We build handling cells for food and parts plants, and we buy in the robot arms that move flat trays between racks and conveyors. We want our own six-axis industrial robot arm, with a pneumatic fork gripper for those trays.

1. Payload 60 kg at the tool flange, gripper included; reach 2.2 m from the base axis to the wrist centre.
2. Trays are 900 mm long, 250 mm deep, up to 40 mm thick and up to 24 kg. A tray must stay held if the air fails.
3. A loaded 90° swing at full reach takes no more than 2 s.
4. The base turns through at least 300°. The forearm's roll and the bare tool flange turn at least 300° each way.
5. It returns to a taught point within ±0.3 mm.
6. Mass with gripper no more than 700 kg; sites have 1 t hoists.
7. It stands on our floor plates: eight M20 anchors at (±195, ±160) and (±160, ±195) mm, and two 12 mm pins at (±200, −120), the front being −y.
8. Tool face to ISO 9409-1-100-6-M8, so that other tools fit.
9. The control cabinet is bought separately. Its cables end in connectors of sizes 24B and 16B; air is 6 bar in 6 mm tube.
10. Indoors, 5 to 40 °C, dusty. No grease may reach the goods.
11. Travel stops to ISO 10218-1. The arm holds its pose when power is cut. A fitter can re-zero it on site without measuring instruments.
12. 300 a year, at a cost to us of €18,000 without the cabinet.

The maker is a general machine builder with milling, turning, sheet metal, welding and assembly. Around it are foundries of every kind, forges, gear cutters, plastics and rubber moulders, printing bureaus, extruders, heat treaters, platers and the usual catalogue suppliers.

## Design

## What the load asks of the shoulder

The links reach 240 + 750 + √(1195² + 180²) = 2,198 mm. I estimate the gripper at 33 kg, which leaves 27 kg for the tray. I allow 1.2 g of acceleration at the tool, so a lifted tray presses on the tines with 27 × 9.81 × 2.2 = 583 N; I take 590 N.

At full stretch, gripper and tray put 143 kg m on the shoulder (J2) and the links about 192 kg m. That is 335 × 9.81 = 3,290 N m, and it settles most of the layout.

| Choice | Taken | Set aside, and why |
|---|---|---|
| Gravity at J2 | Carried by motor and reducer | A counterweight 0.5 m behind J2 would weigh 3,290 / (9.81 × 0.5) = 670 kg. The whole arm may weigh 700 |
| Forearm castings | Aluminium A356 | Iron adds about 33 kg at 1.5 m, or 490 N m. J2 would need 3,780 N m of its 3,720 |
| Wrist motors | In the wrist housing, with belts | Behind the elbow they need nested shafts through J4, where the air and valve leads must pass. Carrying 7.8 kg at 1.72 m costs J2 only 132 N m |
| Leads at J1 and J4 | Twisted along hollow axes | Loops outside would wind up over J4's ±360° |
| Jaw drive | Two cylinders | One in the middle leaves a jaw on rails 950 mm apart free to rack |

The lower arm stays in ductile iron. A kilogram at its middle costs J2 3.7 N m, against 19 at the wrist, and iron is more than twice as stiff.

## Six drives

Motors are servos with brakes and absolute encoders. Reducers are bought cycloidal units whose own bearings carry the links, helped at J5 by a ball bearing on the other side.

| Joint | Gearing | Speed, °/s | Needed, N m | Rated / peak, N m |
|---|---|---|---|---|
| J1 | spur 24:78, then 40:1 | 138 | 2,430 in a swing | 1,845 / 4,900 |
| J2 | 160:1 | 112 | 3,290 held | 3,720 / 9,300 |
| J3 | 141:1 | 127 | 1,620 held | 2,000 / 5,000 |
| J4 | spur 26:65, then 30:1 | 240 | 270 held | 382 / 1,030 |
| J5 | belt 48:60, then 80:1 | 180 | 260 held | 323 / 820 |
| J6 | belt 48:60, mitre gears, then 45:1 | 320 | 95 held | 180 / 450 |

The swing: about 810 kg m² at 3 rad/s² is 2,430 N m. At 100°/s, 90° takes 0.90 + 0.58 = 1.5 s.

J4's main bearing is tilted with about 1,260 N m at rest, so 1,260 × 2.2 = 2,770 in the lift, of 3,400 rated. In the same lift the forearm tube bends at about 20 MPa, where it is 125 mm across with an 11.5 mm wall.

The twenty M12 screws of the J2 carrier hold by friction: 20 × 68 kN × 0.12 × 0.085 m = 13,900 N m, 1.5 times the peak.

## Cheap gears where their lash is divided

The spur stages set the J1 and J4 motors aside, so that both axes stay hollow. To save cost their teeth are hobbed and case-hardened, not ground, with 0.08 mm taken off each tooth. Because the stage sits before the reducer, J1's 0.16 mm of lash shrinks to 0.16 / 78 / 40 × 2,380 = 0.12 mm at the tool. J6's mitre gears are set with shim packs at assembly. Its cross shaft lies on the J5 axis, so the controller corrects J6 whenever J5 bends.

## Fourteen leads through two turning joints

All fourteen run unbroken from the base to a motor's plug or the valve manifold. They twist inside a 50 mm bore at J1, between acetal bushes. Ten go on through a conduit of 34 mm bore, which they half fill, round the shoulder and elbow. Six pass J4 in a greased polyamide tube, where 623 mm between bushes takes ±360° as ±290° per half metre. Torsion leads rated for ±450° are specified.

Past J4 the valve lead and the air line rise side by side through the wrist housing's roof into the valve box. A 12 mm lead hole in the forearm tube would roughly treble the local stress, to about 55 MPa, when J4 turns it to the top. That is close to what sand-cast A356 endures, and a crack there would drop wrist and tray. At the housing's roof the lift gives 1,290 N m / 250 cm³ = 5 MPa, so about 15 at the holes.

## Stops, brakes and zero

A lug on the turret meets one sleeved pin about 2° past J1's ±170°. Peak torque gives 4,900 / 0.24 = 20.4 kN there. J2 and J3 meet urethane pads on cast horns, 3° past their limits. The J2 brake holds 43 × 160 = 6,880 N m against 3,290. Those of J3 to J6 hold 2,820, 600, 450 and 253 N m, each at least 1.7 times its load.

An 8 mm pin through reamed holes sets J2, J3 and J4. One ground plate, laid in pairs of slots, sets J1, J5 and, with the gripper off, J6.

## A fork that keeps its tray

The pads open to 48 mm. Two 32 mm cylinders push with 2 × 804 mm² × 0.6 MPa = 965 N, about 870 after friction. The lifted tray asks 590 N and the jaw's own 7 kg about 150, so the jaw cannot sag open. A pilot-operated check valve in each cylinder traps the air if the supply fails.

The frame is welded from tube, channel and angle. The rail seats are milled after welding, because welding would pull them out of line.

## Materials and processes at 300 a year

For the castings I compare tooling. A die for one housing, at an assumed €100,000 over 900 arms, adds €111 to each; a sand pattern at €10,000 adds €11. Milling the lower arm from solid would start with a block of about 300 kg.

| Pieces | Material | Process | What it asks of the shape |
|---|---|---|---|
| Base, turret, lower arm, wrist body | Ductile iron | Sand cast, milled | Draft, 4 mm stock |
| Elbow, forearm, wrist housing, covers, hood, connector box | A356 | Sand cast, milled | Forearm walls thicken toward the flange risers |
| Spur gears, pinions | 16MnCr5 | Turned, hobbed, case-hardened | Run-out for the hob |
| Cable tubes, cross shaft and its carrier | C45 | Turned, ground | Round seal and bearing seats |
| Tool flange, stop pin | 42CrMo4 | Turned; flange also milled | – |
| Boxes and lids | DC01 | Laser, folded | Bend radius of one thickness |
| Brackets, plates, gripper frame | S235 | Laser, sawn, folded or welded | Flat blanks, stock sections |
| Fingers and tines; jaw bar | C45; 6061-T6 | Sawn, drilled | Stock bar |
| Grip pads, box gasket | NBR | Die-cut | Flat |

## Building and servicing it

Assembly climbs from the base: cable tube, J1 reducer, turret, J2, lower arm, elbow, forearm, wrist, then harness and gripper. Only the wrist's leads go in earlier, before the wrist housing closes the forearm. The J2 and J3 carrier screws are reached from inside the lower arm's pockets. The J2 and J3 motor pilots are bored in the same holding as their reducer seats, because motor and reducer share an axis. O-rings, lip seals and, in places, liquid sealant close the grease chambers, and screw plugs fill and vent them. The battery board has two sockets, so a new pack goes in before the old one comes out. The sheet boxes only guard against knocks: their folded lids leave no rim for a gasket, and dust gets in. So the valves, the pressure switch and the battery board's plugs and sockets are IP65, the spare socket is to be capped and the board lacquered; the model still shows the board bare, without sockets. The valves' exhaust leaves through the box's gaps. Two M16 rings on the elbow lift the arm.

## Check against the brief

| Need | Verdict |
|---|---|
| 1 Payload, reach | Met: J2 at 88% of rated torque; 2,198 mm, which rounds to 2.2 m |
| 2 Tray | Met by size: 1,000 mm between cheeks, 280 mm of depth, 48 mm opening, 27 kg. Holding without air, and against sliding out in a swing, to be tested |
| 3 Swing | Met by calculation: 1.5 s. Swings in a row need about 0.5 s of rest between them, to keep J1 within its rated torque |
| 4 Turning | Met: 340°, or still over 330° with a J1 stop pin twice as thick, and ±360° for roll and bare flange |
| 5 Repeatability | To be tested |
| 6 Mass | Met: 598 kg, estimated |
| 7, 8, 9 Interfaces | Met as drawn: eight 22 mm anchor holes and two 12 mm pin holes at the brief's places; six M8 on 100 mm round a 63 mm bore; 24B and 16B housings and a 6 mm air union |
| 10 Dust, grease, 5 to 40 °C | To be tested, the drives' heat at 40 °C included |
| 11 Stops, pose, zero | Brakes and zeroing met; stops not yet, and to be tested at full speed once changed. J1's stop has one fixed place, so a smaller swing must be set in the cabinet. ISO 10218-1 asks that J1 can take adjustable stops: the base needs seats for them, on one side where the battery box now hangs, so the box has to move |
| 12 Cost | Not costed, so the €18,000 stays open until quotes and shop hours are added up. Sand patterns, unground gears and stock sections serve it |

Weak spots, of which I accept only the first:

- With this gripper J5 is kept to 65° up and 100° down, and J6 to ±90°. With the valve box rolled underneath, J3 stops at 72° down.
- At full speed and reach J1 carries 810 × 2.41² / 2 = 2,350 J. The pin yields fully at 650 × 29.9³ / 6 = 2.9 kN m, so it bends by about 45° and is then replaced. Whether it still holds the lug is to be tested. As J1's only stop it must be thicker, and each 10 mm more brings J1's limits in by 5 / 240 rad, or 1.2°. Its size, and the harder blow to base and turret, have to be worked out.
- J2's peak torque plus the arm's weight presses its stop pads at 46 MPa. J3's equal pads get (5,000 + 1,620) / 0.147 / 1,427 = 32 MPa. Urethane is usually given a fraction of that, and pads several times as large don't fit between turret and arm. So each striker must land on a steel step beside the pad before the pad is crushed, and horns and strikers have to be worked out for that landing.
- The gripper's welds need their stress worked out and a fatigue test before release.

The model that follows has none of these changes to the stops yet. It can't be released before they are put right.

design.py (build123d, millimetres) builds the pieces and their assembly, and ends with product, the parts list, where each made piece names the folder of its shop programs. Its other words: bodies: what moves as one, the first standing still; joins: how the copies of a body hold; joints: a tree, each at 0 in the pose drawn; stops: copies that meet at the end of a range; couples: gears, screws, belts and cables; cables: drawn only; order: each copy with the way it comes from, and how far; show: about six seconds of the product at work; stands: false if it is held, hung or bolted down; mounted: what a wall, door or bench holds; carries: the load of its use; yearly: how many are made in a year; spec: the ratings, loads, sizes and flows of such a product; drives: what moves each axis; tools: tool points with their payload; unit: two parts of one bought reducer or screw; tolerances: datums, sizes and fits that matter, by piece. Part 1 of 5:

FILE: design.py
"""Six-axis industrial robot arm, 60 kg at 2.2 m, with its valve box and pneumatic fork gripper."""

import functools
import math
from collections import namedtuple

from build123d import *


# ---- Axes. The arm points to -x; each link is drawn in its own frame, with y along the pitch axes.
J2_X, J2_Z = -240, 430
LOWER_ARM = 750  # J2 to J3
RISE = 180  # J3 to the forearm's axis
FOREARM = 1195  # J3 to the wrist centre, along the forearm
HAND = 180  # wrist centre to the tool face
LEAN, DIP, TOOL_DIP = 3, 12, 53  # lower arm behind upright; forearm and tool axis below level
J1_LIMIT, J2_FORWARD, J2_BACK, J3_DOWN, J3_UP, J5_LIMIT, ROLL_LIMIT = 170, 110, 70, 84, 145, 125, 360
OVERRUN = 3  # from a software limit to its hard stop

# ---- Shop sizes
DRAFT, STOCK, LEAD_IN = 1.5, 4, 0.8
PLAY, WIDE_PLAY, PRESS = 0.04, 0.09, 0.02  # of a spigot up to 100 across and over; of a bearing's ring in its seat
PILOT_PLAY = 0.02  # of the ground h6 pilots of motors and reducers
Thread = namedtuple("Thread", "pitch core clear head key")
METRIC = {3: Thread(0.5, 2.5, 3.4, 5.5, 2.5), 4: Thread(0.7, 3.3, 4.5, 7, 3), 5: Thread(0.8, 4.2, 5.5, 8.5, 4), 6: Thread(1, 5, 6.6, 10, 5),
          8: Thread(1.25, 6.8, 9, 13, 6), 10: Thread(1.5, 8.5, 11, 16, 8), 12: Thread(1.75, 10.2, 13.5, 18, 10),
          14: Thread(2, 12, 15.5, 21, 12), 16: Thread(2, 14, 17.5, 24, 14)}
PLUG_THREAD = Thread(1, 9, 10.5, 14, 5)  # M10 x 1, DIN 908
Key = namedtuple("Key", "width shaft hub")  # DIN 6885: width, depth in the shaft, depth in the hub
KEYS = {14: Key(5, 3, 2.3), 16: Key(5, 3, 2.3), 19: Key(6, 3.5, 2.8), 22: Key(6, 3.5, 2.8), 35: Key(10, 5, 3.3)}
CORD, GROOVE_WIDTH, GROOVE_DEPTH, GROOVE_LAND = 2, 2.8, 1.55, 1.5  # O-rings, squeezed by 22%
SEAL_OVERSIZE = 0.2  # of a lip seal's rubber rim


def slip(d):
    """A spigot for a bore."""
    return d - (PLAY if d <= 100 else WIDE_PLAY)


def polar(radius, angle):
    return (radius * math.cos(math.radians(angle)), radius * math.sin(math.radians(angle)))


def ring(circle, count, start=0.0):
    return [polar(circle / 2, start + 360 * k / count) for k in range(count)]


def grid(across, up, x=0.0, y=0.0):
    return [(x + i * across / 2, y + j * up / 2) for i in (-1, 1) for j in (-1, 1)]


def pair(apart, x=0.0, y=0.0):
    return [(x - apart / 2, y), (x + apart / 2, y)]


def facing(way, x=0.0, y=0.0, z=0.0):
    """The plane through a point that looks along an axis. Its own x is the piece's x (y, if it looks along x)."""
    normal = [(1 if way[0] == "+" else -1) * (way[1] == axis) for axis in "XYZ"]
    return Plane((x, y, z), x_dir=(0, 1, 0) if way[1] == "X" else (1, 0, 0), z_dir=normal)


# ---- Servo motors: flange face at z = 0, shaft toward +z. Ratings and lengths
Motor = namedtuple("Motor", "frame pilot circle screw flange shaft reach stator brake encoder plug")
MOTOR_180 = Motor(180, 114.3, 200, 12, 18, 35, 60, 170, 55, 40, 40)
MOTOR_130 = Motor(130, 110, 145, 8, 12, 22, 47, 160, 48, 36, 23)
MOTOR_100 = Motor(100, 95, 115, 6, 10, 19, 43, 130, 38, 30, 17)
MOTOR_80 = Motor(80, 70, 90, 6, 8, 16, 26, 98, 30, 26, 12)
MOTOR_PILOT, SHAFT_SHOULDER, SIGNAL_PLUG, SOCKET, END_SCREW = 3, 8, 12, 6, 6

# ---- Cycloidal reducers: output face at z = 0, body toward -z. Sizes
# hub: the carrier; nose, flange, pilot: the case; front, back: the flange's faces; through: screws pass through the carrier; seal: within its O-ring
Reducer = namedtuple("Reducer", "hub nose flange pilot front back length case_holes case_screw hub_holes hub_screw through dowel sleeve seal")
J1_REDUCER = Reducer(272, 292, 347, 292, 60, 90, 114, ring(322, 12, 15), 12, [polar(110, a + half) for half in (0, 180) for a in (25, 38, 130, 143)], 14, False, (112, 0), 84, 257)
J2_REDUCER = Reducer(205, 232, 295, 240, 23, 51, 105, ring(270, 16, 11.25), 12, ring(170, 20, 9), 12, False, (58, 0), 52, 137)
J3_REDUCER = Reducer(160, 182, 238, 190, 21, 43, 87, ring(216, 12, 15), 10, ring(126, 16, 11.25), 12, False, (44, 0), 36, 101)
J4_REDUCER = Reducer(160, 182, 222, 182, 23, 41, 75, ring(204, 16, 11.25), 8, ring(132, 12, 15), 8, True, (66, 0), 60, 144)
J5_REDUCER = Reducer(96, 112, 140, 112, 50, 60, 60, ring(128, 12, 15), 5, ring(80, 8, 180)[1:], 8, True, polar(40, 22.5), 26, 54)
J6_REDUCER = Reducer(94, 104, 126, 100, 24, 40, 72, ring(116, 12, 15), 5, ring(80, 6, 45), 8, False, (20, 0), 24, None)
REDUCTION = {"J1": 40, "J2": 160, "J3": 141, "J4": 30, "J5": 80, "J6": 45}
SPIGOT, DOWEL, DOWEL_LENGTH, DOWEL_HOLE = 5, 6, 12, 7  # how far a carrier enters its link; the pin that clocks it

MODULE, BACKLASH = 2, 0.08  # off each tooth, so that the centres may close by 0.2
Stage = namedtuple("Stage", "pinion gear width bore recess circle screw hub")
J1_STAGE = Stage(24, 78, 20, 62, 100, 82, 6, 36)
J4_STAGE = Stage(26, 65, 18, 44, 78, 62, 5, 34)
GEAR_RECESS, WASHER_D, WASHER_T = 3, 30, 3
J1_CENTRES = MODULE * (J1_STAGE.pinion + J1_STAGE.gear) / 2
J4_CENTRES = MODULE * (J4_STAGE.pinion + J4_STAGE.gear) / 2
J4_MOTOR_ANGLE = 15
# Cable tubes: outside, bore, length, flange, screw circle, pilot; and the lip seal that runs on each: outside, width
Tube = namedtuple("Tube", "d bore length flange circle screw pilot seal seal_width")
J1_TUBE = Tube(55, 50, 177, 95, 78, 5, 60, 70, 8)
J4_TUBE = Tube(38, 33, 146, 58, 51, 4, 40, 52, 7)
TUBE_FLANGE, J1_TUBE_SPIGOT = 6, 12
# A bell-mouthed bush at each end of the J1 tube keeps the leads off the steel; the upper one turns with the turret
BELL_BORE, BELL_D, BELL_COLLAR, BELL_LENGTH, BELL_R, BELL_PRESS, BELL_GAP = 46, 56, 6, 19, 4, 0.08, 1

# ---- Hard stops. They hold the drives' peak torque and the arm's weight; the controller's limits brake the arm before them
# J1: a lug of the turret meets one sleeved pin, socketed in the base. A blow at full speed bends the pin, which is then replaced
STOP_D, STOP_LENGTH, STOP_SHANK, STOP_SOCKET, STOP_SLEEVE, STOP_SLEEVE_D = 30, 72, 40, 50, 40, 40
STOP_ROOT_R, STOP_SHOULDER = 4, 1.4  # the pin bends over a rounded root; its shoulder is sunk so that the keeper clears the radius
J1_STOP_R, STOP_KEEPER, STOP_BOSS, STOP_LUG_HALF, STOP_LUG_Z = 240, 31, 76, 13, 224
# J2 and J3: strikers on the lower arm's inner face meet urethane pads, each bonded to a plate that is screwed to a cast horn
STOP_PAD, STOP_PLATE_T, STOP_PAD_HOLES, STOP_PAD_WAY = (44, 36, 16), 4, pair(22), 10
PAD_Y, HORN_Y, STRIKER_Y = -57, -76.5, -42
J2_STOP_R, J2_FLANKS, J2_STRIKER = 192, (115, 68), 10  # angles about the joint, with the arm along 90
J3_STOP_R, J3_FLANKS = 147, (245, 258)

# ---- Mastering: a pin through two reamed holes sets J2 upright, J3 square and J4 level; the zeroing plate, laid edgewise in two slots,
# sets J1 at a quarter turn, J5 straight and, with the tool off, J6
ZERO_PIN, ZERO_PIN_DEPTH, ZERO_SEAT = 8, 12, 16
J2_ZERO, J3_ZERO, J4_ZERO = polar(J2_STOP_R, J2_FLANKS[1] + J2_STRIKER / 2), polar(J3_STOP_R, sum(J3_FLANKS) / 2), (102, 0)
J1_SLOT_R, J5_SLOT_R, J6_SLOT_R = 184, 74, 58

# ---- Base
FOOT, FOOT_CORNER, FOOT_T, FOOT_PAD, FOOT_PAD_R = 440, 42, 28, 125, 20  # a pad at each corner; between them the foot is waisted to the drum
BASE_D, BASE_TOP, BASE_WALL = 384, 184, 26
DECK_TOP, DECK_UNDER = 146, 122  # floor of the J1 grease chamber
DUCT_WIDTH, DUCT_END, DUCT_WINDOW, DUCT_Z = 230, 300, 80, 112
DUCT_HOLES, EARTH_AT, EARTH_WINDOW = grid(160, 64), (-68, 0), 26
# Each lead runs unbroken from the base's connectors to its plug. Diameter, and place in the J1 tube or in the conduit's bundle
TURRET_LEADS = {"J1 power": (12, (-7, 14.5)), "J1 encoder": (7, (-16.5, 7.5)), "J2 power": (12, (7, 14.5)), "J2 encoder": (7, (16.5, 7.5))}
ARM_LEADS = {"J3 power": (12, (-1, -9)), "J3 encoder": (7, (9, -7)), "J4 power": (9, (-10.5, -2)), "J4 encoder": (7, (4.5, 0)), "valves": (6, (-10, 6.5)),
             "J6 encoder": (6, (-4.5, 11)), "J5 power": (7, (3, 11)), "air": (6, (9.5, 7)), "J5 encoder": (6, (12, 0.5)), "J6 power": (7, (-2.5, 4))}
BUNDLE_Y, ENTRY_DROP, ENTRY_SPREAD = -7, 11, (1.5, 1.12)
THROUGH_J1 = {**TURRET_LEADS, **{name: (d, (x, y + BUNDLE_Y)) for name, (d, (x, y)) in ARM_LEADS.items()}}
ENTRY = {**{name: (d, (x * ENTRY_SPREAD[0], ENTRY_DROP - y * ENTRY_SPREAD[1])) for name, (d, (x, y)) in THROUGH_J1.items()}, "battery": (5, (-30, 12))}
DRAIN_AT = (60, -177, 157)
ANCHOR_D, ANCHOR_SEAT, FOOT_PIN = 22, 40, 12  # M20 anchors with washers ISO 7089
ANCHORS = grid(390, 320) + grid(320, 390)
FOOT_PINS = pair(400, y=-120)
CASTING_EYE, CASTING_EYE_SEAT = 12, 32  # one M12 eye lifts the bare turret or the bare lower arm
BATTERY_PAD_X, BATTERY_Z, BATTERY_HOLES, BATTERY_WAY, BATTERY_WAY_AT = -198, 138, pair(64), 14, (0, 28)
ZERO_X, ZERO_Y, ZERO_Z, ZERO_PLATE, ZERO_HOLES = -116, -176, 108, (40, 150, 5.5), [(0, -45), (0, 45)]
ZERO_NOTCH, ZERO_NOTCH_AT = (7, 44), 42  # clears the J6 reducer's flange

# ---- Connector box behind the base
BOX_Z = 128  # the lower arm passes over the box with J2 fully forward
BOX_PLATE, BOX_CORNER, GASKET_T, SPACER = (410, 196, 15), 22, 2, (6.4, 12, 1.6)  # the spacers limit the squeeze of the gasket
BOX_WIDTH, BOX_HEIGHT, BOX_DEPTH, BOX_WALL, BOX_RADIUS = 448, 200, 205, 7, 16
GASKET_WINDOW = (372, 148, 24)
BOX_HOLES = grid(380, 168)
PANEL, PANEL_WINDOW = (340, 150, 4), (290, 104)
PANEL_HOLES = grid(316, 128)
Inlet = namedtuple("Inlet", "cutout holes at")
POWER_INLET, SIGNAL_INLET = Inlet((108, 35), grid(130, 32), (-72, 0)), Inlet((82, 35), grid(103, 32), (62, 0))  # housings of size 24B and 16B
AIR_INLET_AT = (132, 0)

# ---- Turret
J1_FACE = BASE_TOP + J1_REDUCER.back
TURRET_D, TURRET_UNDER, TURRET_TOP, TURRET_EDGE = 380, J1_FACE - SPIGOT, 340, 324
J1_CHAMBER, J1_MOTOR_Z, TURRET_SCREW_Z, OUTLET_TOP = 36, 334, 312, 396
J1_GEAR_Z = J1_FACE + 13
ARM_FACE = -75  # output faces of J2 and J3
J2_SEAT, J2_MOTOR_Y, DRUM_D = ARM_FACE + J2_REDUCER.back, 62, 322
WEB_NEAR, WEB_FAR, RIB_X = 32, 8, -113
TURRET_EYE_AT = (-100, -12, 533)
TURRET_BRACKET_AT, TURRET_BRACKET_Z = (40, -150), 322
J1_PLUGS = [(44, -62), (4, -76)]
# Rubber-lined clips grip the leads under and over the J1 tube: all of them in the base, those of the J1 and J2 motors, and those for the arm.
# Bore, and the seat under the eye; the third stands on the turret's bracket
Clip = namedtuple("Clip", "d seat")
BASE_CLIP = Clip(45, facing("-Z", y=120, z=81))
MOTOR_CLIP = Clip(25, facing("+Z", 136, 88, 336))
CLIP_T, CLIP_POST = 2, 30

# ---- Lower arm
ARM_HUB, ARM_WAIST, ARM_TOP = 128, 82, 102
ARM_INNER, ARM_PARTING, ARM_OUTER, ARM_FLOOR = -80, -92, -200, -98.5
ARM_SECTIONS = [(0, 0), (22, 1), (44, 2.4), (66, 4.4), (85, 7), (99, 10.5), (108, 15)]  # from the parting: depth, inset
POCKET_R, POCKET_TIP, TOP_POCKET_R, TOP_POCKET_TIP, TIP_R = 105, 226, 80, 232, 13
TUNNEL_WIDTH, TUNNEL_ROOF = 122, -186
ARM_PADS, ARM_PAD, ARM_PAD_HOLES = (256, 482), (116, 24, 9), pair(84)
ARM_SCREW_Y = -96
LUG_R, J2_LUG, J3_LUG = 16, (-92, 160), (-88, 634)
FLANK, FLANK_R = (ARM_WAIST + 360, 210), 360
EYE_AT, FLANK_HOLE_AT = (-135, 390), (-135, 357)  # y, z of the lifting thread and of the equipment thread under it
ARM_BRACKET_Z, ARM_BRACKET_HOLES = (-28, LOWER_ARM - 15), pair(30)
ARM_PLUG = (-46, 0)

# ---- Elbow
J3_SEAT, J3_MOTOR_Y, ELBOW_HUB = ARM_FACE + J3_REDUCER.back, 40, 124
J4_FACE = -255
J4_SEAT, ELBOW_REAR, BARREL_D = J4_FACE + J4_REDUCER.back, -126, 208
COLLAR_D, COLLAR, COLLAR_TAPER = 226, 30, 28  # of the barrel, where it takes the J4 reducer
J4_GEAR_X, J4_CHAMBER, J4_CHAMBER_END = -170, 152, -148
# The neck between the J3 hub and the barrel. On its far side a haunch runs from the J4 pinion's case down into two ribs round the J3 motor
THROAT_R, NECK_BLEND, HAUNCH_SLOPE, HAUNCH_TURN, HAUNCH_EDGE, MOTOR_WELL = 40, 8, 17, -20, 8, 202
# The robot hangs from two swivel rings M16 on the barrel, with the forearm level and the lower arm 4 degrees back (15 without the gripper); all anchors are free while it hangs
EYE, EYE_PAD, EYE_X, EYE_Y, EYE_Z = 16, 38, -150, (-48, 92), RISE + BARREL_D / 2 + 1
J4_MOTOR_AT = polar(J4_CENTRES, J4_MOTOR_ANGLE)
ELBOW_PAD_Y, ELBOW_PAD_AT, ELBOW_PAD_HOLES = -108, (-165, 205), [(0, -2), (0, 28)]
J2_PLUG, J3_PLUG, J4_PLUGS = (0, -102), (0, 78), [(-30, 54), (-48, -16)]  # each grease chamber has an inlet and an outlet
# Hood: distance from its seat, y from, y to, z from, z to (about the forearm's axis)
HOOD_ROWS = [(0, -70, 37, -38, 74), (45, -68, 35, -36, 71), (90, -66, 33, -34, 65), (135, -63, 30, -32, 54), (175, -57, 25, -30, 38), (205, -47, 16, -28, 20), (222, -35, 5, -25, 4)]
HOOD_WALL, HOOD_FLANGE, HOOD_HOLES, HOOD_EARS = 4.5, 8, [(-5, 86), (-76, -29), (-76, 50)], [(-8, 65), (-50, -23), (-57, 40)]
HOOD_SLOT = (34, 68)  # open to the rim, so that the hood lifts off the leads and bares the J4 grease plugs

# ---- Forearm, from the wrist centre toward the elbow
JOINT_X, JOINT_D, JOINT_FLANGE, JOINT_SPIGOT = 608, 166, 16, 116
JOINT_HOLES, JOINT_DOWEL, JOINT_BOSS = ring(148, 10, 18), (74, 0), 28
TUBE_END = FOREARM + J4_FACE + SPIGOT
FORE_D, FORE_ROOT_D, ROOT_STEP, ROOT_STEP_D = 124, 180, 46, 164
# The walls of the tube and of the wrist housing's neck thicken inward toward the risers on their flanges, so that they freeze in that order
FORE_WALL, FORE_TAPER, NECK_WALL, NECK_TAPER = 11, 2, 11, 3
WRIST_R, WRIST_END, WRIST_END_HALF = 89, 392, 73
NEAR_SIDE, FAR_SIDE, NEAR_HUB, NEAR_CHEEK, FAR_CHEEK, WRIST_WALL = -78, 96, -58, -66, 68, 10
# Neck: x, half width, half height, middle in y, fullness
NECK_ROWS = [(372, 76, 69, 6, 3.6), (420, 74, 68.5, 5, 3.1), (470, 70.5, 67.5, 3, 2.6), (520, 67, 66.5, 1, 2.2), (560, 66, 66, 0, 2), (596, 66, 66, 0, 2)]
MOTOR_WINDOW, PLUG_WINDOW = (104, 84), (86, 110)
COVER_DEPTH, COVER_WALL, COVER_EDGE, COVER_SEAT = 32, 4.5, 10, 22
COVER_HOLES = [(-80, 0), (381, 0), *[(x, side * z) for x, z in ((32, 78), (170, 71), (292, 66)) for side in (1, -1)]]
VALVE_PADS, VALVE_Z, VALVE_HOLES = (182, 352), 90, (-25, 45)
AIR_WAY_X, VALVE_WAY_Y = 352, 28  # the valve lead rises beside the air line
GROMMET_D = 12
# The wrist's leads run straight along the J4 axis, greased, in a polyamide tube that turns with the forearm. They twist between a bush in the J4 tube's
# rear end and a bush in the guide tube's front end, and are laid half a turn out and back for slack
GUIDE_TUBE_D, GUIDE_TUBE_BORE, GUIDE_TUBE_LENGTH, HOLDER_D, HOLDER_T, BUSH_T = 32, 28, 640, 104, 18, 20
BUSH_X = FOREARM + ELBOW_REAR + TUBE_FLANGE
GUIDE_TUBE_X = BUSH_X - BUSH_T - 3 - GUIDE_TUBE_LENGTH
WRIST_LEADS = list(ARM_LEADS)[4:]
J4_BUNDLE, J4_LAY = 17, 180
THROUGH_J4 = ring(J4_BUNDLE, len(WRIST_LEADS))

# ---- Wrist drives
J5_MOTOR_X, J6_MOTOR_X = 282.5, 190  # belts 835-5M and 650-5M
MOTOR_PLATE, PLATE_HOLES, PLATE_TRAVEL = (88, 112, 6), grid(50, 99), 4
BELT_PITCH, BELT_WIDTH, BELT_T = 5, 15, 1.6
SMALL_PULLEY, LARGE_PULLEY, PULLEY_WIDTH, PULLEY_BORE = 48, 60, 18, 16  # the belts pull 250 N at the drives' peak torque
MITRE_TEETH, MITRE_BACK, MITRE_TOE, MITRE_HUB, MITRE_BORE, MITRE_WAY = 24, 38, 18, 34, 14, 52
# Behind each mitre gear lies a pack of shims DIN 988, chosen from 0.5 to 1.5 in steps of 0.05, for 0.1 to 0.2 of backlash and a central contact
SHIM = (MITRE_BORE, 20, 1)
MITRE_SHOULDER = MITRE_BACK + SHIM[2]
J5_FACE, J6_FACE = 34, -152
BODY_R, BODY_NEAR, BODY_FAR, NOSE_D = 78, -55, 65, 128
SUPPORT_BEARING, SUPPORT_BALL, CROSS_BEARING, WRIST_SEAL, CROSS_SEAL = (80, 100, 10), 5.5, (17, 35, 10), (80, 95, 8), (22, 40, 7)
# Each bearing is tight on one ring only. The support bearing floats on its journal, and the J5 reducer alone locates the wrist
SUPPORT_SEAT, SUPPORT_JOURNAL, CROSS_SEAT, CROSS_JOURNAL = SUPPORT_BEARING[1] - PRESS, SUPPORT_BEARING[0] - PRESS, CROSS_BEARING[1], CROSS_BEARING[0] + PRESS / 2
BODY_ROOM = (64, -36, 8)  # radius, from y, to y
WRIST_PLUGS = [(-66, 0, NOSE_D / 2 - 2), (0, -14, BODY_R - 2)]  # the chamber is filled to three quarters; its air takes up the warm grease
# Along the cross shaft, from the wrist centre: the support bearing, the heads of the carrier's screws, the pulley
SUPPORT_Z, CARRIER_SCREW_Z, PULLEY_Z = 66, 70, SHAFT_SHOULDER - NEAR_SIDE
CARRIER_FLANGE, CARRIER_PILOT, CARRIER_HOLES = 85, 56, ring(68, 4, 45)
CROSS_KEY, SET_SCREW = 14, 4

# ---- Tool flange, ISO 9409-1-100-6-M8
FLANGE_D, FLANGE_CIRCLE, FLANGE_BORE, FLANGE_PIN = 125, 100, 63, 8
FLANGE_T, FLANGE_RECESS, FLANGE_SCREW_Z = HAND + J6_FACE, 8, 16
FLANGE_HOLES, FLANGE_PIN_AT = ring(FLANGE_CIRCLE, 6, 0), polar(FLANGE_CIRCLE / 2, 90)

# ---- Sheet boxes: length, width, height
SHEET, LIP, CLINCH_HOLE = 2, 22, 5.4
BATTERY_BOX, VALVE_BOX = (280, 96, 94), (250, 170, 178)
VALVE_X, VALVE_Y = 267, 16
UNIONS = [(y, z) for z in (48, 82, 116, 150) for y in (-30, 30)]  # the upper four are spare
MANIFOLD, MANIFOLD_X, MANIFOLD_HOLES = (90, 100, 60), 10, pair(104)
SWITCH, SWITCH_AT, SWITCH_HOLES = (32, 30, 20), (-8, 60), pair(16)  # the pressure switch, behind two screws of the near lid
BOARD, BOARD_X, BOARD_HOLES, STANDOFF = (70, 50, 1.6), 80, grid(60, 40), 8
PACK_SOCKET, SPARE_SOCKET, OUTPUT_SOCKET, SOCKET_TOP = (-19, -11), (-19, 11), (19, 0), 17
PACK, PACK_X, PACK_HOLES = (48, 54, 18), -90, [(0, -33), (0, 33)]

# ---- Harness
CONDUIT, CONDUIT_BORE, CONDUIT_BEND, CONDUIT_ARCH = 40, 34, 122, 80  # corrugated polyurethane for a moving radius of 70; the leads fill half of its bore
BRACKET_T, CLAMP, CLAMP_HOLES = 4, (76, 30, 54), pair(60)
ARM_BRACKET_RISE, CLAMP_REACH = 63, 62
TURRET_CLAMP_REACH, TURRET_BRACKET_RISE, TURRET_CLAMP_TURN, TURRET_BRACKET_HOLES = 95, 47, 138, pair(44)
ARM_CLIP = Clip(31, facing("+Z", -2, 50, TURRET_BRACKET_RISE).rotated((0, 0, 22)))
# The conduit's fitting on the elbow stands straight out, parallel to J3, so that the conduit's arch keeps its width as the elbow turns
FITTING_FLANGE, FITTING_HOLES, FITTING_D, FITTING_LENGTH = (60, 84, 8), grid(44, 68), 47, 30
FITTING_AT, FITTING_TURN = (-86, 166), -15
ELBOW_BRACKET = [(-171, 251, 8), (-100, 253, 8), (-84, 219, -8), (-50, 192, 10), (-56, 140, 10), (-104, 104, 10), (-132, 106, 10), (-171, 168, 8)]

# ---- Gripper, about the middle of the tool face, with the floor's axes
SPAN, CHEEK_T = 1000, 4
ADAPTER_T, PAD_T, BEAM, BEAM_WALL, BEAM_OFFSET = 15, 12, 70, 2.5, 75
PAD_HOLES, PAD_LENGTH = grid(40, 290, BEAM_OFFSET), 320
POST, POST_WALL, POST_X, POST_FOOT = 50, 3, -118, -224
RAIL, RIB_PLACES = (60, 30, 3), (-300, -100, 100, 300)
ANGLE, ANGLE_WALL, ANGLE_X, FINGER_TOP = 40, 4, -260, -59
CHEEK = [(-168, 48, 6), (-262, -20, 6), (-262, -96, 6), (-94, -96, 6), (-52, -60, 6), (-48, 6, 6), (-103, 44, 6)]
CHEEK_HOLES = [(-217, -65), *grid(20, 12, -186, -82)]
TINE, TINE_TIP, TINE_BEVEL, TINE_HOLES = (40, 8), -480, 25, (-13, 13)
JAW_GAP, JAW_BACK = 25, 23  # how far the jaw shuts, and opens further
GRIP_PAD, GRIP_PAD_CORNER, GRIP_PAD_X = (200, 36, 2), 4, -370  # rubber on both jaws
GUIDE, GUIDE_Z, GUIDE_HOLES, GUIDE_SEAT = (20, 16.5, 160), -128, (-60, 0, 60), 8  # size 20 profile rail
BLOCK, BLOCK_HOLES = (44, 30, 79), grid(32, 36)
RAIL_PAD, RAIL_SEAT = (30, 12), 10  # welded to the posts, then milled in one holding to a seat with a reference shoulder
JAW_BAR = (20, 50)
CYLINDER, CYLINDER_Y, CYLINDER_BORE, STROKE, CYLINDER_HOLES, ROD, PORTS = (47, 94), 250, 32, 50, grid(32.5, 32.5), 12, (8, 86)  # ISO 21287
PORT_THREAD, PORT_PITCH, PORT_DEPTH, PORT_REACH, PILOT_REACH = 9.73, 0.907, 7, 28, 14  # G1/8
JAW_TOP = FINGER_TOP - 2 * (TINE[1] + GRIP_PAD[2]) - JAW_GAP
JAW_X = POST_X - POST / 2 - RAIL_SEAT - BLOCK[1] - JAW_BAR[0] / 2
POST_Y = (SPAN - POST) / 2

ARM = Pos(J2_X, 0, J2_Z) * Rot(0, LEAN, 0)
ELBOW = Pos((ARM * Pos(0, 0, LOWER_ARM)).position) * Rot(0, -DIP, 0)
FORE = ELBOW * Pos(-FOREARM, 0, RISE)
WRIST = Pos(FORE.position) * Rot(0, -TOOL_DIP, 0)
TOOL = WRIST * Plane((-HAND, 0, 0), x_dir=(0, 0, 1), z_dir=(-1, 0, 0)).location
GRIP = Pos(TOOL.position)
BEAM_AT = GRIP.inverse() * TOOL * Pos(BEAM_OFFSET, 0, ADAPTER_T + PAD_T + BEAM / 2)


# ---- Outlines and bodies
def outline(circles, inset=0.0):
    """The face inside a band laid anticlockwise round circles (x, y, radius); a negative radius is a hollow bend."""
    circles = [(Vector(x, y), r - inset) for x, y, r in circles]
    runs = []
    for (a, ra), (b, rb) in zip(circles, circles[1:] + circles[:1]):
        out = (b - a).normalized().rotate(Axis.Z, -math.degrees(math.acos((ra - rb) / (b - a).length)))
        runs.append((a + out * ra, b + out * rb, out))
    edges = []
    for (_, start, out), (end, on, _) in zip(runs[-1:] + runs[:-1], runs):
        edges += [Edge.make_tangent_arc(start, out.rotate(Axis.Z, 90), end), Edge.make_line(end, on)]
    return Face(Wire(edges))


def oblong(width, height, radius, x=0.0, y=0.0):
    return [(x + i * (width / 2 - radius), y + j * (height / 2 - radius), radius) for i, j in ((1, -1), (1, 1), (-1, 1), (-1, -1))]


def oval(width, height, fullness, x=0.0, y=0.0):
    """A section between an ellipse (fullness 2) and a rounded square."""
    points = []
    for k in range(24):
        c, s = polar(1, 15 * k)
        r = (abs(c) ** fullness + abs(s) ** fullness) ** (-1 / fullness)
        points.append((x + c * r * width / 2, y + s * r * height / 2))
    return Face(Wire([Edge.make_spline(points, periodic=True, parameters=list(range(25)))]))


def boss(plane, circles, height, edge=0.0, draft=DRAFT):
    """A drafted body that stands on a plane (hangs under it, if the height is negative), with its far edge rounded."""
    with BuildPart() as body:
        extrude(outline(circles), abs(height), dir=(0, 0, 1), taper=draft)
        if edge:
            fillet(body.faces().sort_by(Axis.Z)[-1].edges(), edge)
    return plane.location * (body.part if height > 0 else body.part.mirror(Plane.XY))


def spun(profile, plane=Plane.XY, blend=0.0):
    """The body of revolution of a profile (radius, height) about the plane's normal; blend rounds its outer corners."""
    with BuildPart() as body:
        with BuildSketch(Plane.XZ) as section:
            Polygon(*profile, align=None)
            if blend:
                fillet([v for v in section.vertices() if v.X > 0], blend)
        revolve(axis=Axis.Z)
    return plane.location * body.part


def between(axis, low, high, pull):
    """The room between two walls square to an axis, which lean in from the parting plane by the draft."""
    reach = 260
    lean = reach * math.tan(math.radians(DRAFT))
    with BuildPart() as room:
        with BuildSketch(Plane((0, 0, 0), x_dir=axis.direction, z_dir=axis.direction.cross(pull.direction))):
            Polygon((low, 0), (low + lean, -reach), (high - lean, -reach), (high, 0), (high - lean, reach), (low + lean, reach), align=None)
        extrude(amount=2 * reach, both=True)
    return room.part


def rod(plane, d, low, high):
    return Solid.make_cylinder(d / 2, high - low, plane.offset(low))


def prism(plane, circles, low, high):
    return Solid.extrude(plane.offset(low) * outline(circles), plane.z_dir * (high - low))


# ---- Machined features. Each cuts the piece that is being built, from a plane that looks toward the tool, and is noted for its program.
Cut = namedtuple("Cut", "kind name plane points size depth more thread", defaults=[None])
CUTS = []
MIDDLE = [(0, 0)]


def cut(feature, tool):
    CUTS.append(feature)
    add([feature.plane.location * Pos(*point) * tool for point in feature.points], mode=Mode.SUBTRACT, clean=False)


def point_of(d):
    """Length of a 140 degree drill's point."""
    return d / 2 * math.tan(math.radians(20))


def faced(name, plane, size, above, points=MIDDLE, spigot=0.0):
    """A flat seat, round (a diameter) or oblong (width, height), cleared to a height; it may leave a spigot standing."""
    tool = prism(Plane.XY, oblong(*size, 11), 0, above) if isinstance(size, tuple) else rod(Plane.XY, size, 0, above)
    cut(Cut("face", name, plane, points, size, above, spigot), tool - rod(Plane.XY, spigot, 0, above) if spigot else tool)


def bored(name, plane, d, depth, points=MIDDLE, fit=False, above=1.0):
    """A flat-bottomed bore; one that fits is finished to H7 and has a lead-in."""
    mouth = [(d / 2, -LEAD_IN), (d / 2 + LEAD_IN, 0), (d / 2 + LEAD_IN, 0.01), (0, 0.01)] if fit else [(d / 2, above), (0, above)]
    cut(Cut("bore", name, plane, points, d, depth, fit), spun([(0, -depth), (d / 2, -depth), *mouth]))


def led_in(name, plane, d):
    """The lead-in at the far end of a bore."""
    cut(Cut("mouth", name, plane, MIDDLE, d, SPIGOT, True), spun([(0, -LEAD_IN), (d / 2, -LEAD_IN), (d / 2 + LEAD_IN, 0), (d / 2 + LEAD_IN, 0.01), (0, 0.01)]))


def drilled(name, plane, points, d, depth, above=1.0):
    cut(Cut("drill", name, plane, points, d, depth, above), spun([(0, -depth - point_of(d)), (d / 2, -depth), (d / 2, above), (0, above)]))


def tapped(name, plane, points, size, depth, drill=None, thread=None):
    """A thread, plain at its major diameter, in a hole drilled three pitches deeper."""
    thread = thread or METRIC[size]
    core, drill = thread.core, drill or depth + 3 * thread.pitch
    cut(Cut("tap", name, plane, points, size, depth, drill, thread), spun([(0, -drill - point_of(core)), (core / 2, -drill), (core / 2, -depth), (size / 2, -depth), (size / 2, 0.5), (0, 0.5)]))


def grease_port(name, plane, points, drill):
    tapped(name, plane, points, 10, 11, drill, PLUG_THREAD)


def ring_room(name, plane, d):
    """The wider mouth of a spigot's bore, in which an O-ring is squeezed round the spigot."""
    bored(f"{name} O-ring room", plane, d + 2 * GROOVE_DEPTH, GROOVE_WIDTH, fit=True)


def sealed_seat(name, plane, d, depth):
    bored(name, plane, d, depth, fit=True)
    ring_room(name, plane, d)


def reamed(name, plane, points, d, depth):
    core, drill = d - 0.2, depth + 1
    cut(Cut("ream", name, plane, points, d, depth, drill), spun([(0, -drill - point_of(core)), (core / 2, -drill), (core / 2, -depth), (d / 2, -depth), (d / 2, -0.4), (d / 2 + 0.4, 0), (0, 0)]))


def relieved(name, plane, inner, outer, width):
    """The back of a flange, cut by a side mill: a ring that reaches down from the plane."""
    cut(Cut("back", name, plane, MIDDLE, inner, width, outer), rod(Plane.XY, outer + 20, -width, 0) - rod(Plane.XY, inner, -width, 0))


def keyseat(name, plane, length, key):
    """A round-ended keyseat along the plane's x; the plane touches the shaft."""
    ends = pair(length - key.width)
    CUTS.append(Cut("slot", name, plane, ends, key.width, key.shaft, 0))
    add(prism(plane, [(*end, key.width / 2) for end in ends], -key.shaft, 1), mode=Mode.SUBTRACT)


def dowel_slot(name, plane, at, d=DOWEL, depth=DOWEL_HOLE):
    """A short slot along the radius, so that the spigot centres and the dowel only clocks."""
    middle = plane.from_local_coords(at)
    keyseat(name, Plane(middle, x_dir=middle - plane.origin, z_dir=plane.z_dir), d + 2, Key(d + PLAY, depth, 0))


def zero_slot(name, plane, low, high, depth):
    """A slot for the zeroing plate, from low to high along the plane's x, with its floor in the plane."""
    width = ZERO_PLATE[2] + PLAY
    keyseat(f"{name} zero slot", plane.shift_origin(plane.from_local_coords(((low + high) / 2, 0))).offset(depth), high - low, Key(width, depth, 0))


def zero_hole(name, plane, at, depth=ZERO_PIN_DEPTH):
    """A reamed hole for the mastering pin, in a spot face."""
    faced(f"{name} zero seat", plane, ZERO_SEAT, 4, [at])
    reamed(f"{name} zero hole", plane, [at], ZERO_PIN, depth)


def carrier_seat(name, plane, reducer):
    """Where a link takes a reducer's carrier: the spigot's recess, and the dowel's hole or slot. The plane is the link's face."""
    bored(f"{name} spigot seat", plane, reducer.hub, SPIGOT, fit=True)
    if reducer.through:
        reamed(f"{name} dowel", plane.offset(-SPIGOT), flipped([reducer.dowel]), DOWEL, DOWEL_HOLE)
    else:
        dowel_slot(f"{name} dowel slot", plane.offset(-SPIGOT), *flipped([reducer.dowel]))


def seat_depth(reducer):
    return reducer.length - reducer.back + 2


def case_seat(name, plane, reducer, thread):
    bored(f"{name} case seat", plane, reducer.pilot, seat_depth(reducer), fit=True)
    tapped(f"{name} case screws", plane, reducer.case_holes, reducer.case_screw, thread)


def motor_seat(name, plane, motor, thread):
    """The seat of a motor that drives through a pinion."""
    bored(f"{name} motor pilot", plane, motor.pilot, MOTOR_PILOT + 1, fit=True)
    tapped(f"{name} motor screws", plane, ring(motor.circle, 4, 45), motor.screw, thread)


def coaxial_seat(name, plane, motor, seat, reducer, thread):
    """The seat of a motor on its reducer's axis: the pilot is bored through from the reducer's seat, in the same holding."""
    floor = seat.offset(-seat_depth(reducer))
    bored(f"{name} motor pilot", floor, motor.pilot, (plane.origin - floor.origin).length + 1, fit=True)
    led_in(f"{name} motor pilot", plane, motor.pilot)
    tapped(f"{name} motor screws", plane, ring(motor.circle, 4, 45), motor.screw, thread)


def flipped(points):
    """The same holes, seen from the other side."""
    return [(x, -y) for x, y in points]


def clip_hole(clip):
    return (-clip.d / 2 - 9.5, 0)


def clip_eye(clip):
    return (0, 0, clip.d / 2 + CLIP_T + 0.2)


# A horn stands on its casting's parting. at: where the striker meets the middle of the pad; heading: the way it pushes;
# body: circles (along the pad, behind the horn's face, radius)
Horn = namedtuple("Horn", "at heading body")


def horn_at(pivot, radius, angle, side, body):
    return Horn(Vector(pivot) + Vector(polar(radius, angle)), angle + side * 90, body)


def horn_outline(horn, inset=0.0):
    face = STOP_PAD[2] + STOP_PLATE_T + PAD_Y * math.tan(math.radians(DRAFT))
    return [(*tuple(horn.at + Vector(along, face + behind).rotate(Axis.Z, horn.heading - 90))[:2], r - inset) for along, behind, r in horn.body]


def horn_face(horn):
    """The face that takes the stop plate."""
    x, z, _ = horn.at + Vector(polar(STOP_PAD[2] + STOP_PLATE_T, horn.heading))
    (nx, nz), (ax, az) = polar(1, horn.heading + 180), polar(1, horn.heading - 90)
    return Plane((x, PAD_Y, z), x_dir=(ax, 0, az), z_dir=(nx, -math.tan(math.radians(DRAFT)), nz))


def striker(z, radius, low, high, corner=5):
    """The outline of a block between two radial flanks, about a joint of the lower arm."""
    inner, outer = radius - STOP_PAD[0] / 2 + corner - 1, radius + STOP_PAD[0] / 2 - corner + 1
    corners = [polar(r, flank + side * math.degrees(math.asin((corner - 1) / r))) for r, flank, side in ((inner, low, 1), (outer, low, 1), (outer, high, -1), (inner, high, -1))]
    return [(x, y + z, corner) for x, y in corners]


SHOULDER_AT = (J2_X, J2_Z)
STRIKERS = [striker(0, J2_STOP_R, J2_FLANKS[0] - J2_STRIKER, J2_FLANKS[0]), striker(0, J2_STOP_R, J2_FLANKS[1], J2_FLANKS[1] + J2_STRIKER), striker(LOWER_ARM, J3_STOP_R, *J3_FLANKS)]
J2_HORNS = [horn_at(SHOULDER_AT, J2_STOP_R, J2_FLANKS[0] + J2_FORWARD + OVERRUN, 1, [(-28, 6, 6), (21, 6, 6), (-32, 64, 6)]),
            horn_at(SHOULDER_AT, J2_STOP_R, J2_FLANKS[1] - J2_BACK - OVERRUN, -1, [(-20, 6, 6), (17, 6, 6), (12, 72, 6), (-28, 68, 6)])]
J3_HORNS = [horn_at((0, 0), J3_STOP_R, J3_FLANKS[0] - J3_DOWN - OVERRUN, -1, [(-21, 6, 6), (17, 6, 6), (-14, 42, 6), (-40, 50, 6)]),
            horn_at((0, 0), J3_STOP_R, J3_FLANKS[1] + J3_UP + OVERRUN, 1, [(-18, 5, 5), (20, 5, 5), (-44, 64, 5)])]

# ---- Faces where pieces meet, each in the frame of its link
NEAR = facing("-Y")
BASE_SEAT = facing("+Z", z=BASE_TOP)
DECK = facing("+Z", z=DECK_TOP)
BELL_SEATS = [facing("-Z", z=DECK_TOP - J1_TUBE_SPIGOT - BELL_GAP - BELL_COLLAR), facing("+Z", z=DECK_TOP + J1_TUBE.length + BELL_GAP + BELL_COLLAR)]
DUCT_FACE = facing("+Y", y=DUCT_END, z=DUCT_Z)
BATTERY_PAD = facing("-X", x=BATTERY_PAD_X, z=BATTERY_Z)
ZERO_PAD = facing("-Y", ZERO_X, ZERO_Y, ZERO_Z)
TURRET_FOOT = facing("-Z", z=TURRET_UNDER)
J1_MOTOR_SEAT = facing("+Z", y=J1_CENTRES, z=J1_MOTOR_Z)
J2_CASE_SEAT = facing("-Y", J2_X, J2_SEAT, J2_Z)
J2_MOTOR_SEAT = facing("+Y", J2_X, J2_MOTOR_Y, J2_Z)
TURRET_PAD = facing("+Z", *TURRET_BRACKET_AT, TURRET_BRACKET_Z)
STOP_SEAT = facing("+Z", y=J1_STOP_R, z=BASE_TOP)
J3_CASE_SEAT = facing("-Y", y=J3_SEAT)
J3_MOTOR_SEAT = facing("+Y", y=J3_MOTOR_Y)
J4_CASE_SEAT = facing("-X", x=J4_SEAT, z=RISE)
ELBOW_BACK = facing("+X", x=ELBOW_REAR, z=RISE)
J4_MOTOR_SEAT = facing("+X", ELBOW_REAR, J4_MOTOR_AT[0], RISE + J4_MOTOR_AT[1])
ELBOW_PAD = facing("-Y", ELBOW_PAD_AT[0], ELBOW_PAD_Y, ELBOW_PAD_AT[1])
NEAR_FACE, FAR_FACE = facing("-Y", y=NEAR_SIDE), facing("+Y", y=FAR_SIDE)
J6_CASE_SEAT = facing("-X", x=J6_FACE + J6_REDUCER.back)


# ======== Castings. Each has a skin (the pattern, with its stock) and cores, and is then machined.
def base_skin():
    parting = facing("+Z", z=-STOCK)
    top = BASE_TOP + 2 * STOCK
    with BuildPart() as skin:
        add(spun([(0, -STOCK), (BASE_D / 2 + 3, -STOCK), (BASE_D / 2 - 2, BASE_TOP + STOCK), (0, BASE_TOP + STOCK)]))
        add(boss(parting, oblong(DUCT_WIDTH + 7, DUCT_END, 20, y=DUCT_END / 2 + 5.8), top, draft=1.1))
        add(boss(parting, oblong(60, 130, 14, x=BATTERY_PAD_X + 22), top))
        add(boss(parting, oblong(ZERO_PLATE[0] + 12, 70, 12, ZERO_X, ZERO_Y + 28), top))
        fillet([e for e in skin.edges() if e.length > top - 1 and e.bounding_box().size.Z > top - 1 and abs(math.hypot(e.center().X, e.center().Y) - BASE_D / 2) < 1 and e.center().Y != 0 and e.geom_type != GeomType.LINE], 10)
        out, side, corner = FOOT / 2 - FOOT_PAD_R, FOOT / 2 - FOOT_PAD + FOOT_PAD_R, FOOT / 2 - FOOT_CORNER
        pad = boss(parting, [(out, side, FOOT_PAD_R), (corner, corner, FOOT_CORNER), (side, out, FOOT_PAD_R), (side, side, FOOT_PAD_R)], FOOT_T + STOCK + 2, edge=5)
        with PolarLocations(0, 4):
            add(pad)
    return skin.part


def base_cores():
    inside = BASE_D / 2 - BASE_WALL
    with BuildPart() as room:
        add(spun([(0, -40), (inside, -40), (inside - 4, DECK_UNDER), (0, DECK_UNDER)], blend=10))
        add(boss(facing("+Z", z=-40), oblong(DUCT_WIDTH - 2 * BASE_WALL, 180, 20, y=DUCT_END - BASE_WALL - 90), 40 + BASE_TOP - BASE_WALL, edge=10) - rod(Plane.XY, BASE_D - 6, DECK_UNDER - 2, BASE_TOP))
        add(boss(facing("+Z", z=BASE_TOP), oblong(STOP_BOSS + 3, 142, 20, y=J1_STOP_R + 1), -STOP_SOCKET - 8, edge=6), mode=Mode.SUBTRACT)
        drop = DECK_UNDER - BASE_CLIP.seat.origin.Z
        post = [(0, STOCK), (CLIP_POST / 2, STOCK), (CLIP_POST / 2 + 3, -drop), (CLIP_POST, -drop), (CLIP_POST, -drop - 12), (0, -drop - 12)]
        add(BASE_CLIP.seat.location * Pos(*clip_hole(BASE_CLIP)) * spun(post, blend=4), mode=Mode.SUBTRACT)
    chamber = spun([(0, DECK_TOP + STOCK), (J1_REDUCER.pilot / 2 - 12, DECK_TOP + STOCK), (J1_REDUCER.pilot / 2 - 4, DECK_TOP + 14), (J1_REDUCER.pilot / 2 - 4, BASE_TOP + 30), (0, BASE_TOP + 30)])
    return [room.part, chamber]


def make_base():
    with BuildPart() as base:
        add(base_skin())
        add(base_cores(), mode=Mode.SUBTRACT)
        sole = facing("-Z")
        faced("sole", sole.shift_origin((0, 40, 0)), (FOOT + 30, FOOT + 130), 12)
        drilled("anchor holes", sole, ANCHORS, ANCHOR_D, FOOT_T + 3)
        reamed("locating pins", sole, flipped(FOOT_PINS), FOOT_PIN, 16)
        faced("clip seat", BASE_CLIP.seat, CLIP_POST + 10, 8, [clip_hole(BASE_CLIP)])
        tapped("clip screw", BASE_CLIP.seat, [clip_hole(BASE_CLIP)], 6, 12)
        faced("top", BASE_SEAT.shift_origin((0, 50, BASE_TOP)), (FOOT, FOOT + 100), 12)
        case_seat("J1", BASE_SEAT, J1_REDUCER, 25)
        bored("deck", BASE_SEAT, J1_TUBE.flange + 6, BASE_TOP - DECK_TOP)
        sealed_seat("cable tube seat", DECK, J1_TUBE.pilot, DECK_TOP - BELL_SEATS[0].origin.Z)
        bored("cable way", DECK, BELL_D + 0.5, DECK_TOP - DECK_UNDER + 1)
        tapped("cable tube screws", DECK, ring(J1_TUBE.circle, 4, 45), J1_TUBE.screw, 12)
        bored("stop pin socket", STOP_SEAT, STOP_SHANK, STOP_SOCKET, fit=True)
        tapped("stop pin keeper", STOP_SEAT, [(0, STOP_KEEPER)], END_SCREW, 15)
        faced("anchor seats", facing("+Z", z=FOOT_T), ANCHOR_SEAT, 6, ANCHORS)
        faced("duct face", DUCT_FACE, (DUCT_WIDTH + 30, BASE_TOP + 70), 20)
        bored("cable window", DUCT_FACE, DUCT_WINDOW, BASE_WALL + 6)
        tapped("box plate screws", DUCT_FACE, DUCT_HOLES, 10, 18)
        tapped("earth screw", DUCT_FACE, [EARTH_AT], 6, 13)
        faced("battery box pad", BATTERY_PAD, (150, BATTERY_BOX[1] + 10), 12)
        tapped("battery box screws", BATTERY_PAD, BATTERY_HOLES, 6, 14)
        drilled("battery lead", BATTERY_PAD, [BATTERY_WAY_AT], BATTERY_WAY, 44)
        faced("zeroing pad", ZERO_PAD, (ZERO_PLATE[0] + 24, ZERO_PLATE[1] + 6), 12)
        tapped("zeroing plate screws", ZERO_PAD, ZERO_HOLES, 6, 14)
        faced("drain plug seat", facing("-Y", *DRAIN_AT), 18, 12)
        grease_port("drain", facing("-Y", *DRAIN_AT), MIDDLE, 60)
        zero_slot("J1", Plane((0, -J1_SLOT_R, BASE_TOP), x_dir=(0, 0, 1), z_dir=(0, -1, 0)), -36, 6, 8)
    return base.part

def turret_skin():
    under, r, drum = TURRET_UNDER - 8, TURRET_D / 2, DRUM_D / 2
    shoulder = facing("-Y", J2_X, 0, J2_Z)
    neck = [(-215, under + 14, 14), (-70, 300, 20), (-62, 385, 17), (-135, 490, 20), (-300, 330, 20)]
    strut = [(110, 322, 26), (8, 425, 58), (-62, 492, 42), (-140, 512, 30), (-140, 322, 26)]
    window = [(58, 352, 11), (-4, 428, 14), (-30, 428, 14), (-32, 352, 11)]
    with BuildPart() as skin:
        # table
        with BuildSketch(Plane.YZ):
            Polygon((-r - 2, under + 5), (0, under), (r + 2, under + 5), (r + 2, TURRET_TOP - 5), (0, TURRET_TOP), (-r - 2, TURRET_EDGE), align=None)
        extrude(amount=r + 2, both=True)
        add(rod(Plane.XY.rotated((0, 0, 180)), TURRET_D, 0, J2_Z), mode=Mode.INTERSECT)
        fillet([e for e in skin.edges() if e.geom_type == GeomType.ELLIPSE and e.center().Z > TURRET_EDGE - 2], 9)
        # strut over the cable outlet
        with BuildPart(mode=Mode.PRIVATE) as arch:
            add([boss(NEAR, strut, WEB_NEAR, edge=7, draft=2), boss(NEAR, strut, -WEB_FAR, edge=4, draft=2)])
            add([boss(NEAR.offset(40), [(x, z, a + 2) for x, z, a in window], -40, draft=2), boss(NEAR.offset(-40), [(x, z, a + 2) for x, z, a in window], 40, draft=2)], mode=Mode.SUBTRACT)
        add(arch.part)
        add([boss(NEAR, neck, -J2_SEAT + STOCK + 1, edge=3), boss(NEAR, neck, -16, edge=9)])
        # rib between the two motors
        add(loft([NEAR.offset(-y) * outline(oblong(w, h, 9, RIB_X, 310 + h / 2)) for y, w, h in ((4, 24, 180), (135, 19, 36))], ruled=True, mode=Mode.PRIVATE))
        add(spun([(J2_REDUCER.flange / 2 + 6, -J2_SEAT + STOCK), (J2_REDUCER.flange / 2 + 11, 200), (0, 200), (0, -J2_SEAT + STOCK)], shoulder), mode=Mode.SUBTRACT)
        # shoulder drum, with the lug of the J1 stop, the ear for the J2 zero and the horns of the J2 stops
        add(spun([(0, -J2_MOTOR_Y - STOCK), (drum - 30, -J2_MOTOR_Y - STOCK), (drum - 1.5, -36), (drum, 0), (drum - 1, -J2_SEAT + STOCK), (0, -J2_SEAT + STOCK)], shoulder, blend=3))
        lug = oblong(82, 70, 8, -J1_STOP_R - 4, STOP_LUG_Z + 35)
        add([boss(NEAR, lug, side * STOP_LUG_HALF, edge=2) for side in (1, -1)])
        ear = [(J2_X + J2_ZERO[0], J2_Z + J2_ZERO[1], 14), (J2_X + 0.7 * J2_ZERO[0], J2_Z + 0.7 * J2_ZERO[1], 30)]
        add([boss(NEAR, ear, -J2_SEAT + 2, edge=3), boss(NEAR, ear, -8, edge=3)])
        root = horn_outline(J2_HORNS[0]._replace(body=[(-52, -26, 6), (21, 6, 6), (-32, 64, 6), (-62, 50, 6)]), 0.3)
        add([boss(NEAR, root, -J2_SEAT + STOCK - 1, edge=2), boss(NEAR, root, -20, edge=5)])
        add([boss(NEAR, horn_outline(horn), -HORN_Y, edge=1.5) for horn in J2_HORNS])
    return skin.part


def turret_cores():
    bore = J2_REDUCER.pilot / 2 - STOCK
    shoulder = spun([(0, -56), (bore - 6, -56), (bore, -50), (bore, 60), (0, 60)], J2_CASE_SEAT)
    seat, lip, skirt, roof = J1_REDUCER.hub / 2 - STOCK, J1_REDUCER.hub / 2 + 10, TURRET_D / 2 - 16, -SPIGOT - J1_CHAMBER + 3
    with BuildPart() as underside:  # gear chamber, and a ring pocket behind the skirt
        add(spun([(0, roof), (91, roof), (97, roof + 6), (98, -1), (seat, -1), (seat, STOCK), (lip, STOCK), (lip + 1, -30), (lip + 7, -36), (skirt - 7, -36), (skirt - 1, -30), (skirt, 0),
                  (skirt + 26, -2), (skirt + 26, 40), (0, 40)], TURRET_FOOT))
        add(boss(facing("+Z", -98, 6, TURRET_UNDER), [(0, -8, 24), (0, 8, 24)], 56, edge=10))
        add(prism(facing("+Z", z=TURRET_UNDER), oblong(56, 100, 4, -158, -68), 10, 40) - rod(Plane.XY, 2 * lip - 8, 0, J2_Z), mode=Mode.SUBTRACT)
    return [shoulder, underside.part]


def make_turret():
    with BuildPart() as turret:
        add(turret_skin())
        add(turret_cores(), mode=Mode.SUBTRACT)
        faced("underside", TURRET_FOOT, J1_REDUCER.hub + 30, 8)
        carrier_seat("J1", TURRET_FOOT, J1_REDUCER)
        bored("gear chamber", TURRET_FOOT, MODULE * J1_STAGE.gear + 12, SPIGOT + J1_CHAMBER)
        roof = TURRET_FOOT.offset(-SPIGOT - J1_CHAMBER)
        bored("seal seat", roof, J1_TUBE.seal, J1_TUBE.seal_width + 1, fit=True)
        floor = roof.offset(-J1_TUBE.seal_width - 1)
        bored("bush seat", floor, J1_TUBE.pilot, BELL_SEATS[1].origin.Z - floor.origin.Z, fit=True)
        bored("cable outlet", facing("-Z", *BELL_SEATS[1].origin), BELL_D + 0.5, OUTLET_TOP - BELL_SEATS[1].origin.Z)
        drilled("carrier screws", TURRET_FOOT.offset(-SPIGOT), flipped(J1_REDUCER.hub_holes), METRIC[J1_REDUCER.hub_screw].clear, TURRET_SCREW_Z - J1_FACE + 1)
        faced("J1 motor pad", J1_MOTOR_SEAT, (MOTOR_130.frame + 6, MOTOR_130.frame + 4), 16)
        # The pinion's room stays inside the carrier's O-ring
        bored("J1 shaft way", facing("-Z", y=J1_CENTRES, z=J1_FACE), MODULE * J1_STAGE.pinion + 6, J1_MOTOR_Z - J1_FACE + 1, fit=True)
        motor_seat("J1", J1_MOTOR_SEAT, MOTOR_130, 16)
        faced("carrier screw seats", facing("+Z", z=TURRET_SCREW_Z), METRIC[J1_REDUCER.hub_screw].head + 2, 32, J1_REDUCER.hub_holes)
        faced("bracket pad", TURRET_PAD, (96, 84), 14)
        tapped("bracket screws", TURRET_PAD, TURRET_BRACKET_HOLES, 6, 10)
        faced("grease plug seats", facing("+Z", z=J1_MOTOR_Z - 2), 18, 9, J1_PLUGS)
        grease_port("grease ports", facing("+Z", z=J1_MOTOR_Z - 2), J1_PLUGS, 25)
        faced("clip seat", MOTOR_CLIP.seat, (54, 24), 6, [(-4, 0)])
        tapped("clip screw", MOTOR_CLIP.seat, [clip_hole(MOTOR_CLIP)], 6, 12)
        faced("J2 case face", J2_CASE_SEAT, J2_REDUCER.flange + 5, 8)
        case_seat("J2", J2_CASE_SEAT, J2_REDUCER, 25)
        faced("J2 motor face", J2_MOTOR_SEAT, 252, 60)
        coaxial_seat("J2", J2_MOTOR_SEAT, MOTOR_180, J2_CASE_SEAT, J2_REDUCER, 20)
        grease_port("grease port", J2_MOTOR_SEAT, [J2_PLUG], 33)
        zero_hole("J2", J2_CASE_SEAT, J2_ZERO, 10 - J2_SEAT)
        zero_slot("J1", Plane((0, J1_SLOT_R, TURRET_UNDER), x_dir=(0, 0, 1), z_dir=(0, 1, 0)), -6, 36, 8)
        eye = facing("+Z", *TURRET_EYE_AT)
        faced("lifting eye seat", eye, CASTING_EYE_SEAT, 12)
        tapped("lifting thread", eye, MIDDLE, CASTING_EYE, 22)
        for horn in J2_HORNS:
            tapped("stop plate screws", horn_face(horn), STOP_PAD_HOLES, 5, 10)
    return turret.part


ARM_OUTLINE = [(0, 0, ARM_HUB), (*FLANK, -FLANK_R), (ARM_WAIST + 520, LOWER_ARM - 160, -520), (0, LOWER_ARM, ARM_TOP),
               (-ARM_WAIST - 520, LOWER_ARM - 160, -520), (-FLANK[0], FLANK[1], -FLANK_R)]
POCKETS = [[(0, 0, POCKET_R), (322, 262, -300), (0, POCKET_TIP, TIP_R), (-322, 262, -300)],
           [(0, LOWER_ARM, TOP_POCKET_R), (-412, LOWER_ARM - 268, -398), (0, LOWER_ARM - TOP_POCKET_TIP, TIP_R), (412, LOWER_ARM - 268, -398)]]


def lower_arm_skin():
    parting = facing("-Y", y=ARM_PARTING)
    with BuildPart() as skin:
        loft([parting.offset(depth) * outline(ARM_OUTLINE, inset) for depth, inset in ARM_SECTIONS])
        loft([parting.offset(-depth) * outline(ARM_OUTLINE, inset) for depth, inset in ((0, 0), (7, 1.5), (ARM_INNER - ARM_PARTING, 6))])
        for z, r in ((0, J2_REDUCER.hub / 2 + 13), (LOWER_ARM, J3_REDUCER.hub / 2 + 12)):
            add(spun([(0, -2), (r + 2, -2), (r, ARM_FACE + SPIGOT + STOCK - ARM_INNER), (0, ARM_FACE + SPIGOT + STOCK - ARM_INNER)], facing("+Y", y=ARM_INNER, z=z)))
        for z in ARM_PADS:
            add(boss(facing("-Y", y=ARM_OUTER + 2, z=z), oblong(ARM_PAD[0] + 4, ARM_PAD[1] + 4, 10), ARM_PAD[2] + 4, draft=10))
        for x, z in (J2_LUG, J3_LUG):
            lug = [(x, z, LUG_R), (x + 24, z + 2, LUG_R + 6)]
            add([boss(parting, lug, 14, edge=5, draft=3), boss(parting, lug, -10, edge=4, draft=3)])
        add([boss(parting, block, ARM_PARTING - STRIKER_Y - 2, edge=2) for block in STRIKERS])
    return skin.part


def lower_arm_cores():
    with BuildPart() as room:
        for pocket in POCKETS:
            add(boss(facing("-Y", y=ARM_OUTER - 30), [(x, z, r + 1) for x, z, r in pocket], ARM_OUTER - 30 - ARM_FLOOR, edge=4, draft=1))
        add(prism(Plane.XY, oblong(TUNNEL_WIDTH, ARM_FLOOR - TUNNEL_ROOF - 1, 20, y=(ARM_FLOOR + TUNNEL_ROOF - 1) / 2), 70, LOWER_ARM - 40))
    return [room.part]


def make_lower_arm():
    with BuildPart() as arm:
        add(lower_arm_skin())
        add(lower_arm_cores(), mode=Mode.SUBTRACT)
        for name, z, reducer, foot in (("J2", 0, J2_REDUCER, ARM_BRACKET_Z[0]), ("J3", LOWER_ARM, J3_REDUCER, ARM_BRACKET_Z[1])):
            hub, floor = facing("+Y", y=ARM_FACE + SPIGOT, z=z), facing("-Y", y=ARM_SCREW_Y, z=z)
            faced(f"{name} hub", hub, reducer.hub + 40, 12)
            carrier_seat(name, hub, reducer)
            drilled(f"{name} carrier screws", hub.offset(-SPIGOT), flipped(reducer.hub_holes), METRIC[reducer.hub_screw].clear, ARM_FACE - ARM_SCREW_Y + 1)
            faced(f"{name} pocket floor", floor, reducer.hub - 12, 10)
            tapped(f"{name} bracket screws", facing("-Y", y=ARM_SCREW_Y, z=foot), ARM_BRACKET_HOLES, 6, 11)
            grease_port(f"{name} grease port", floor, [ARM_PLUG], ARM_FACE - ARM_SCREW_Y + 1)
        for z in ARM_PADS:
            pad = facing("-Y", y=ARM_OUTER - ARM_PAD[2], z=z)
            faced("equipment pad", pad, (ARM_PAD[0] + 20, ARM_PAD[1] + 16), 6)
            tapped("equipment threads", pad, ARM_PAD_HOLES, 8, 12)
        eye = facing("-X", -ARM_WAIST + 4, *EYE_AT)
        faced("lifting eye seat", eye, CASTING_EYE_SEAT, 6)
        tapped("lifting thread", eye, MIDDLE, CASTING_EYE, 22)
        flank = facing("-X", -ARM_WAIST + 4, *FLANK_HOLE_AT)
        faced("equipment seat", flank, 18, 6)
        tapped("equipment thread", flank, MIDDLE, 6, 9)
        for name, z, at in (("J2", 0, J2_ZERO), ("J3", LOWER_ARM, J3_ZERO)):
            zero_hole(name, facing("+Y", y=STRIKER_Y, z=z), *flipped([at]))
    return arm.part
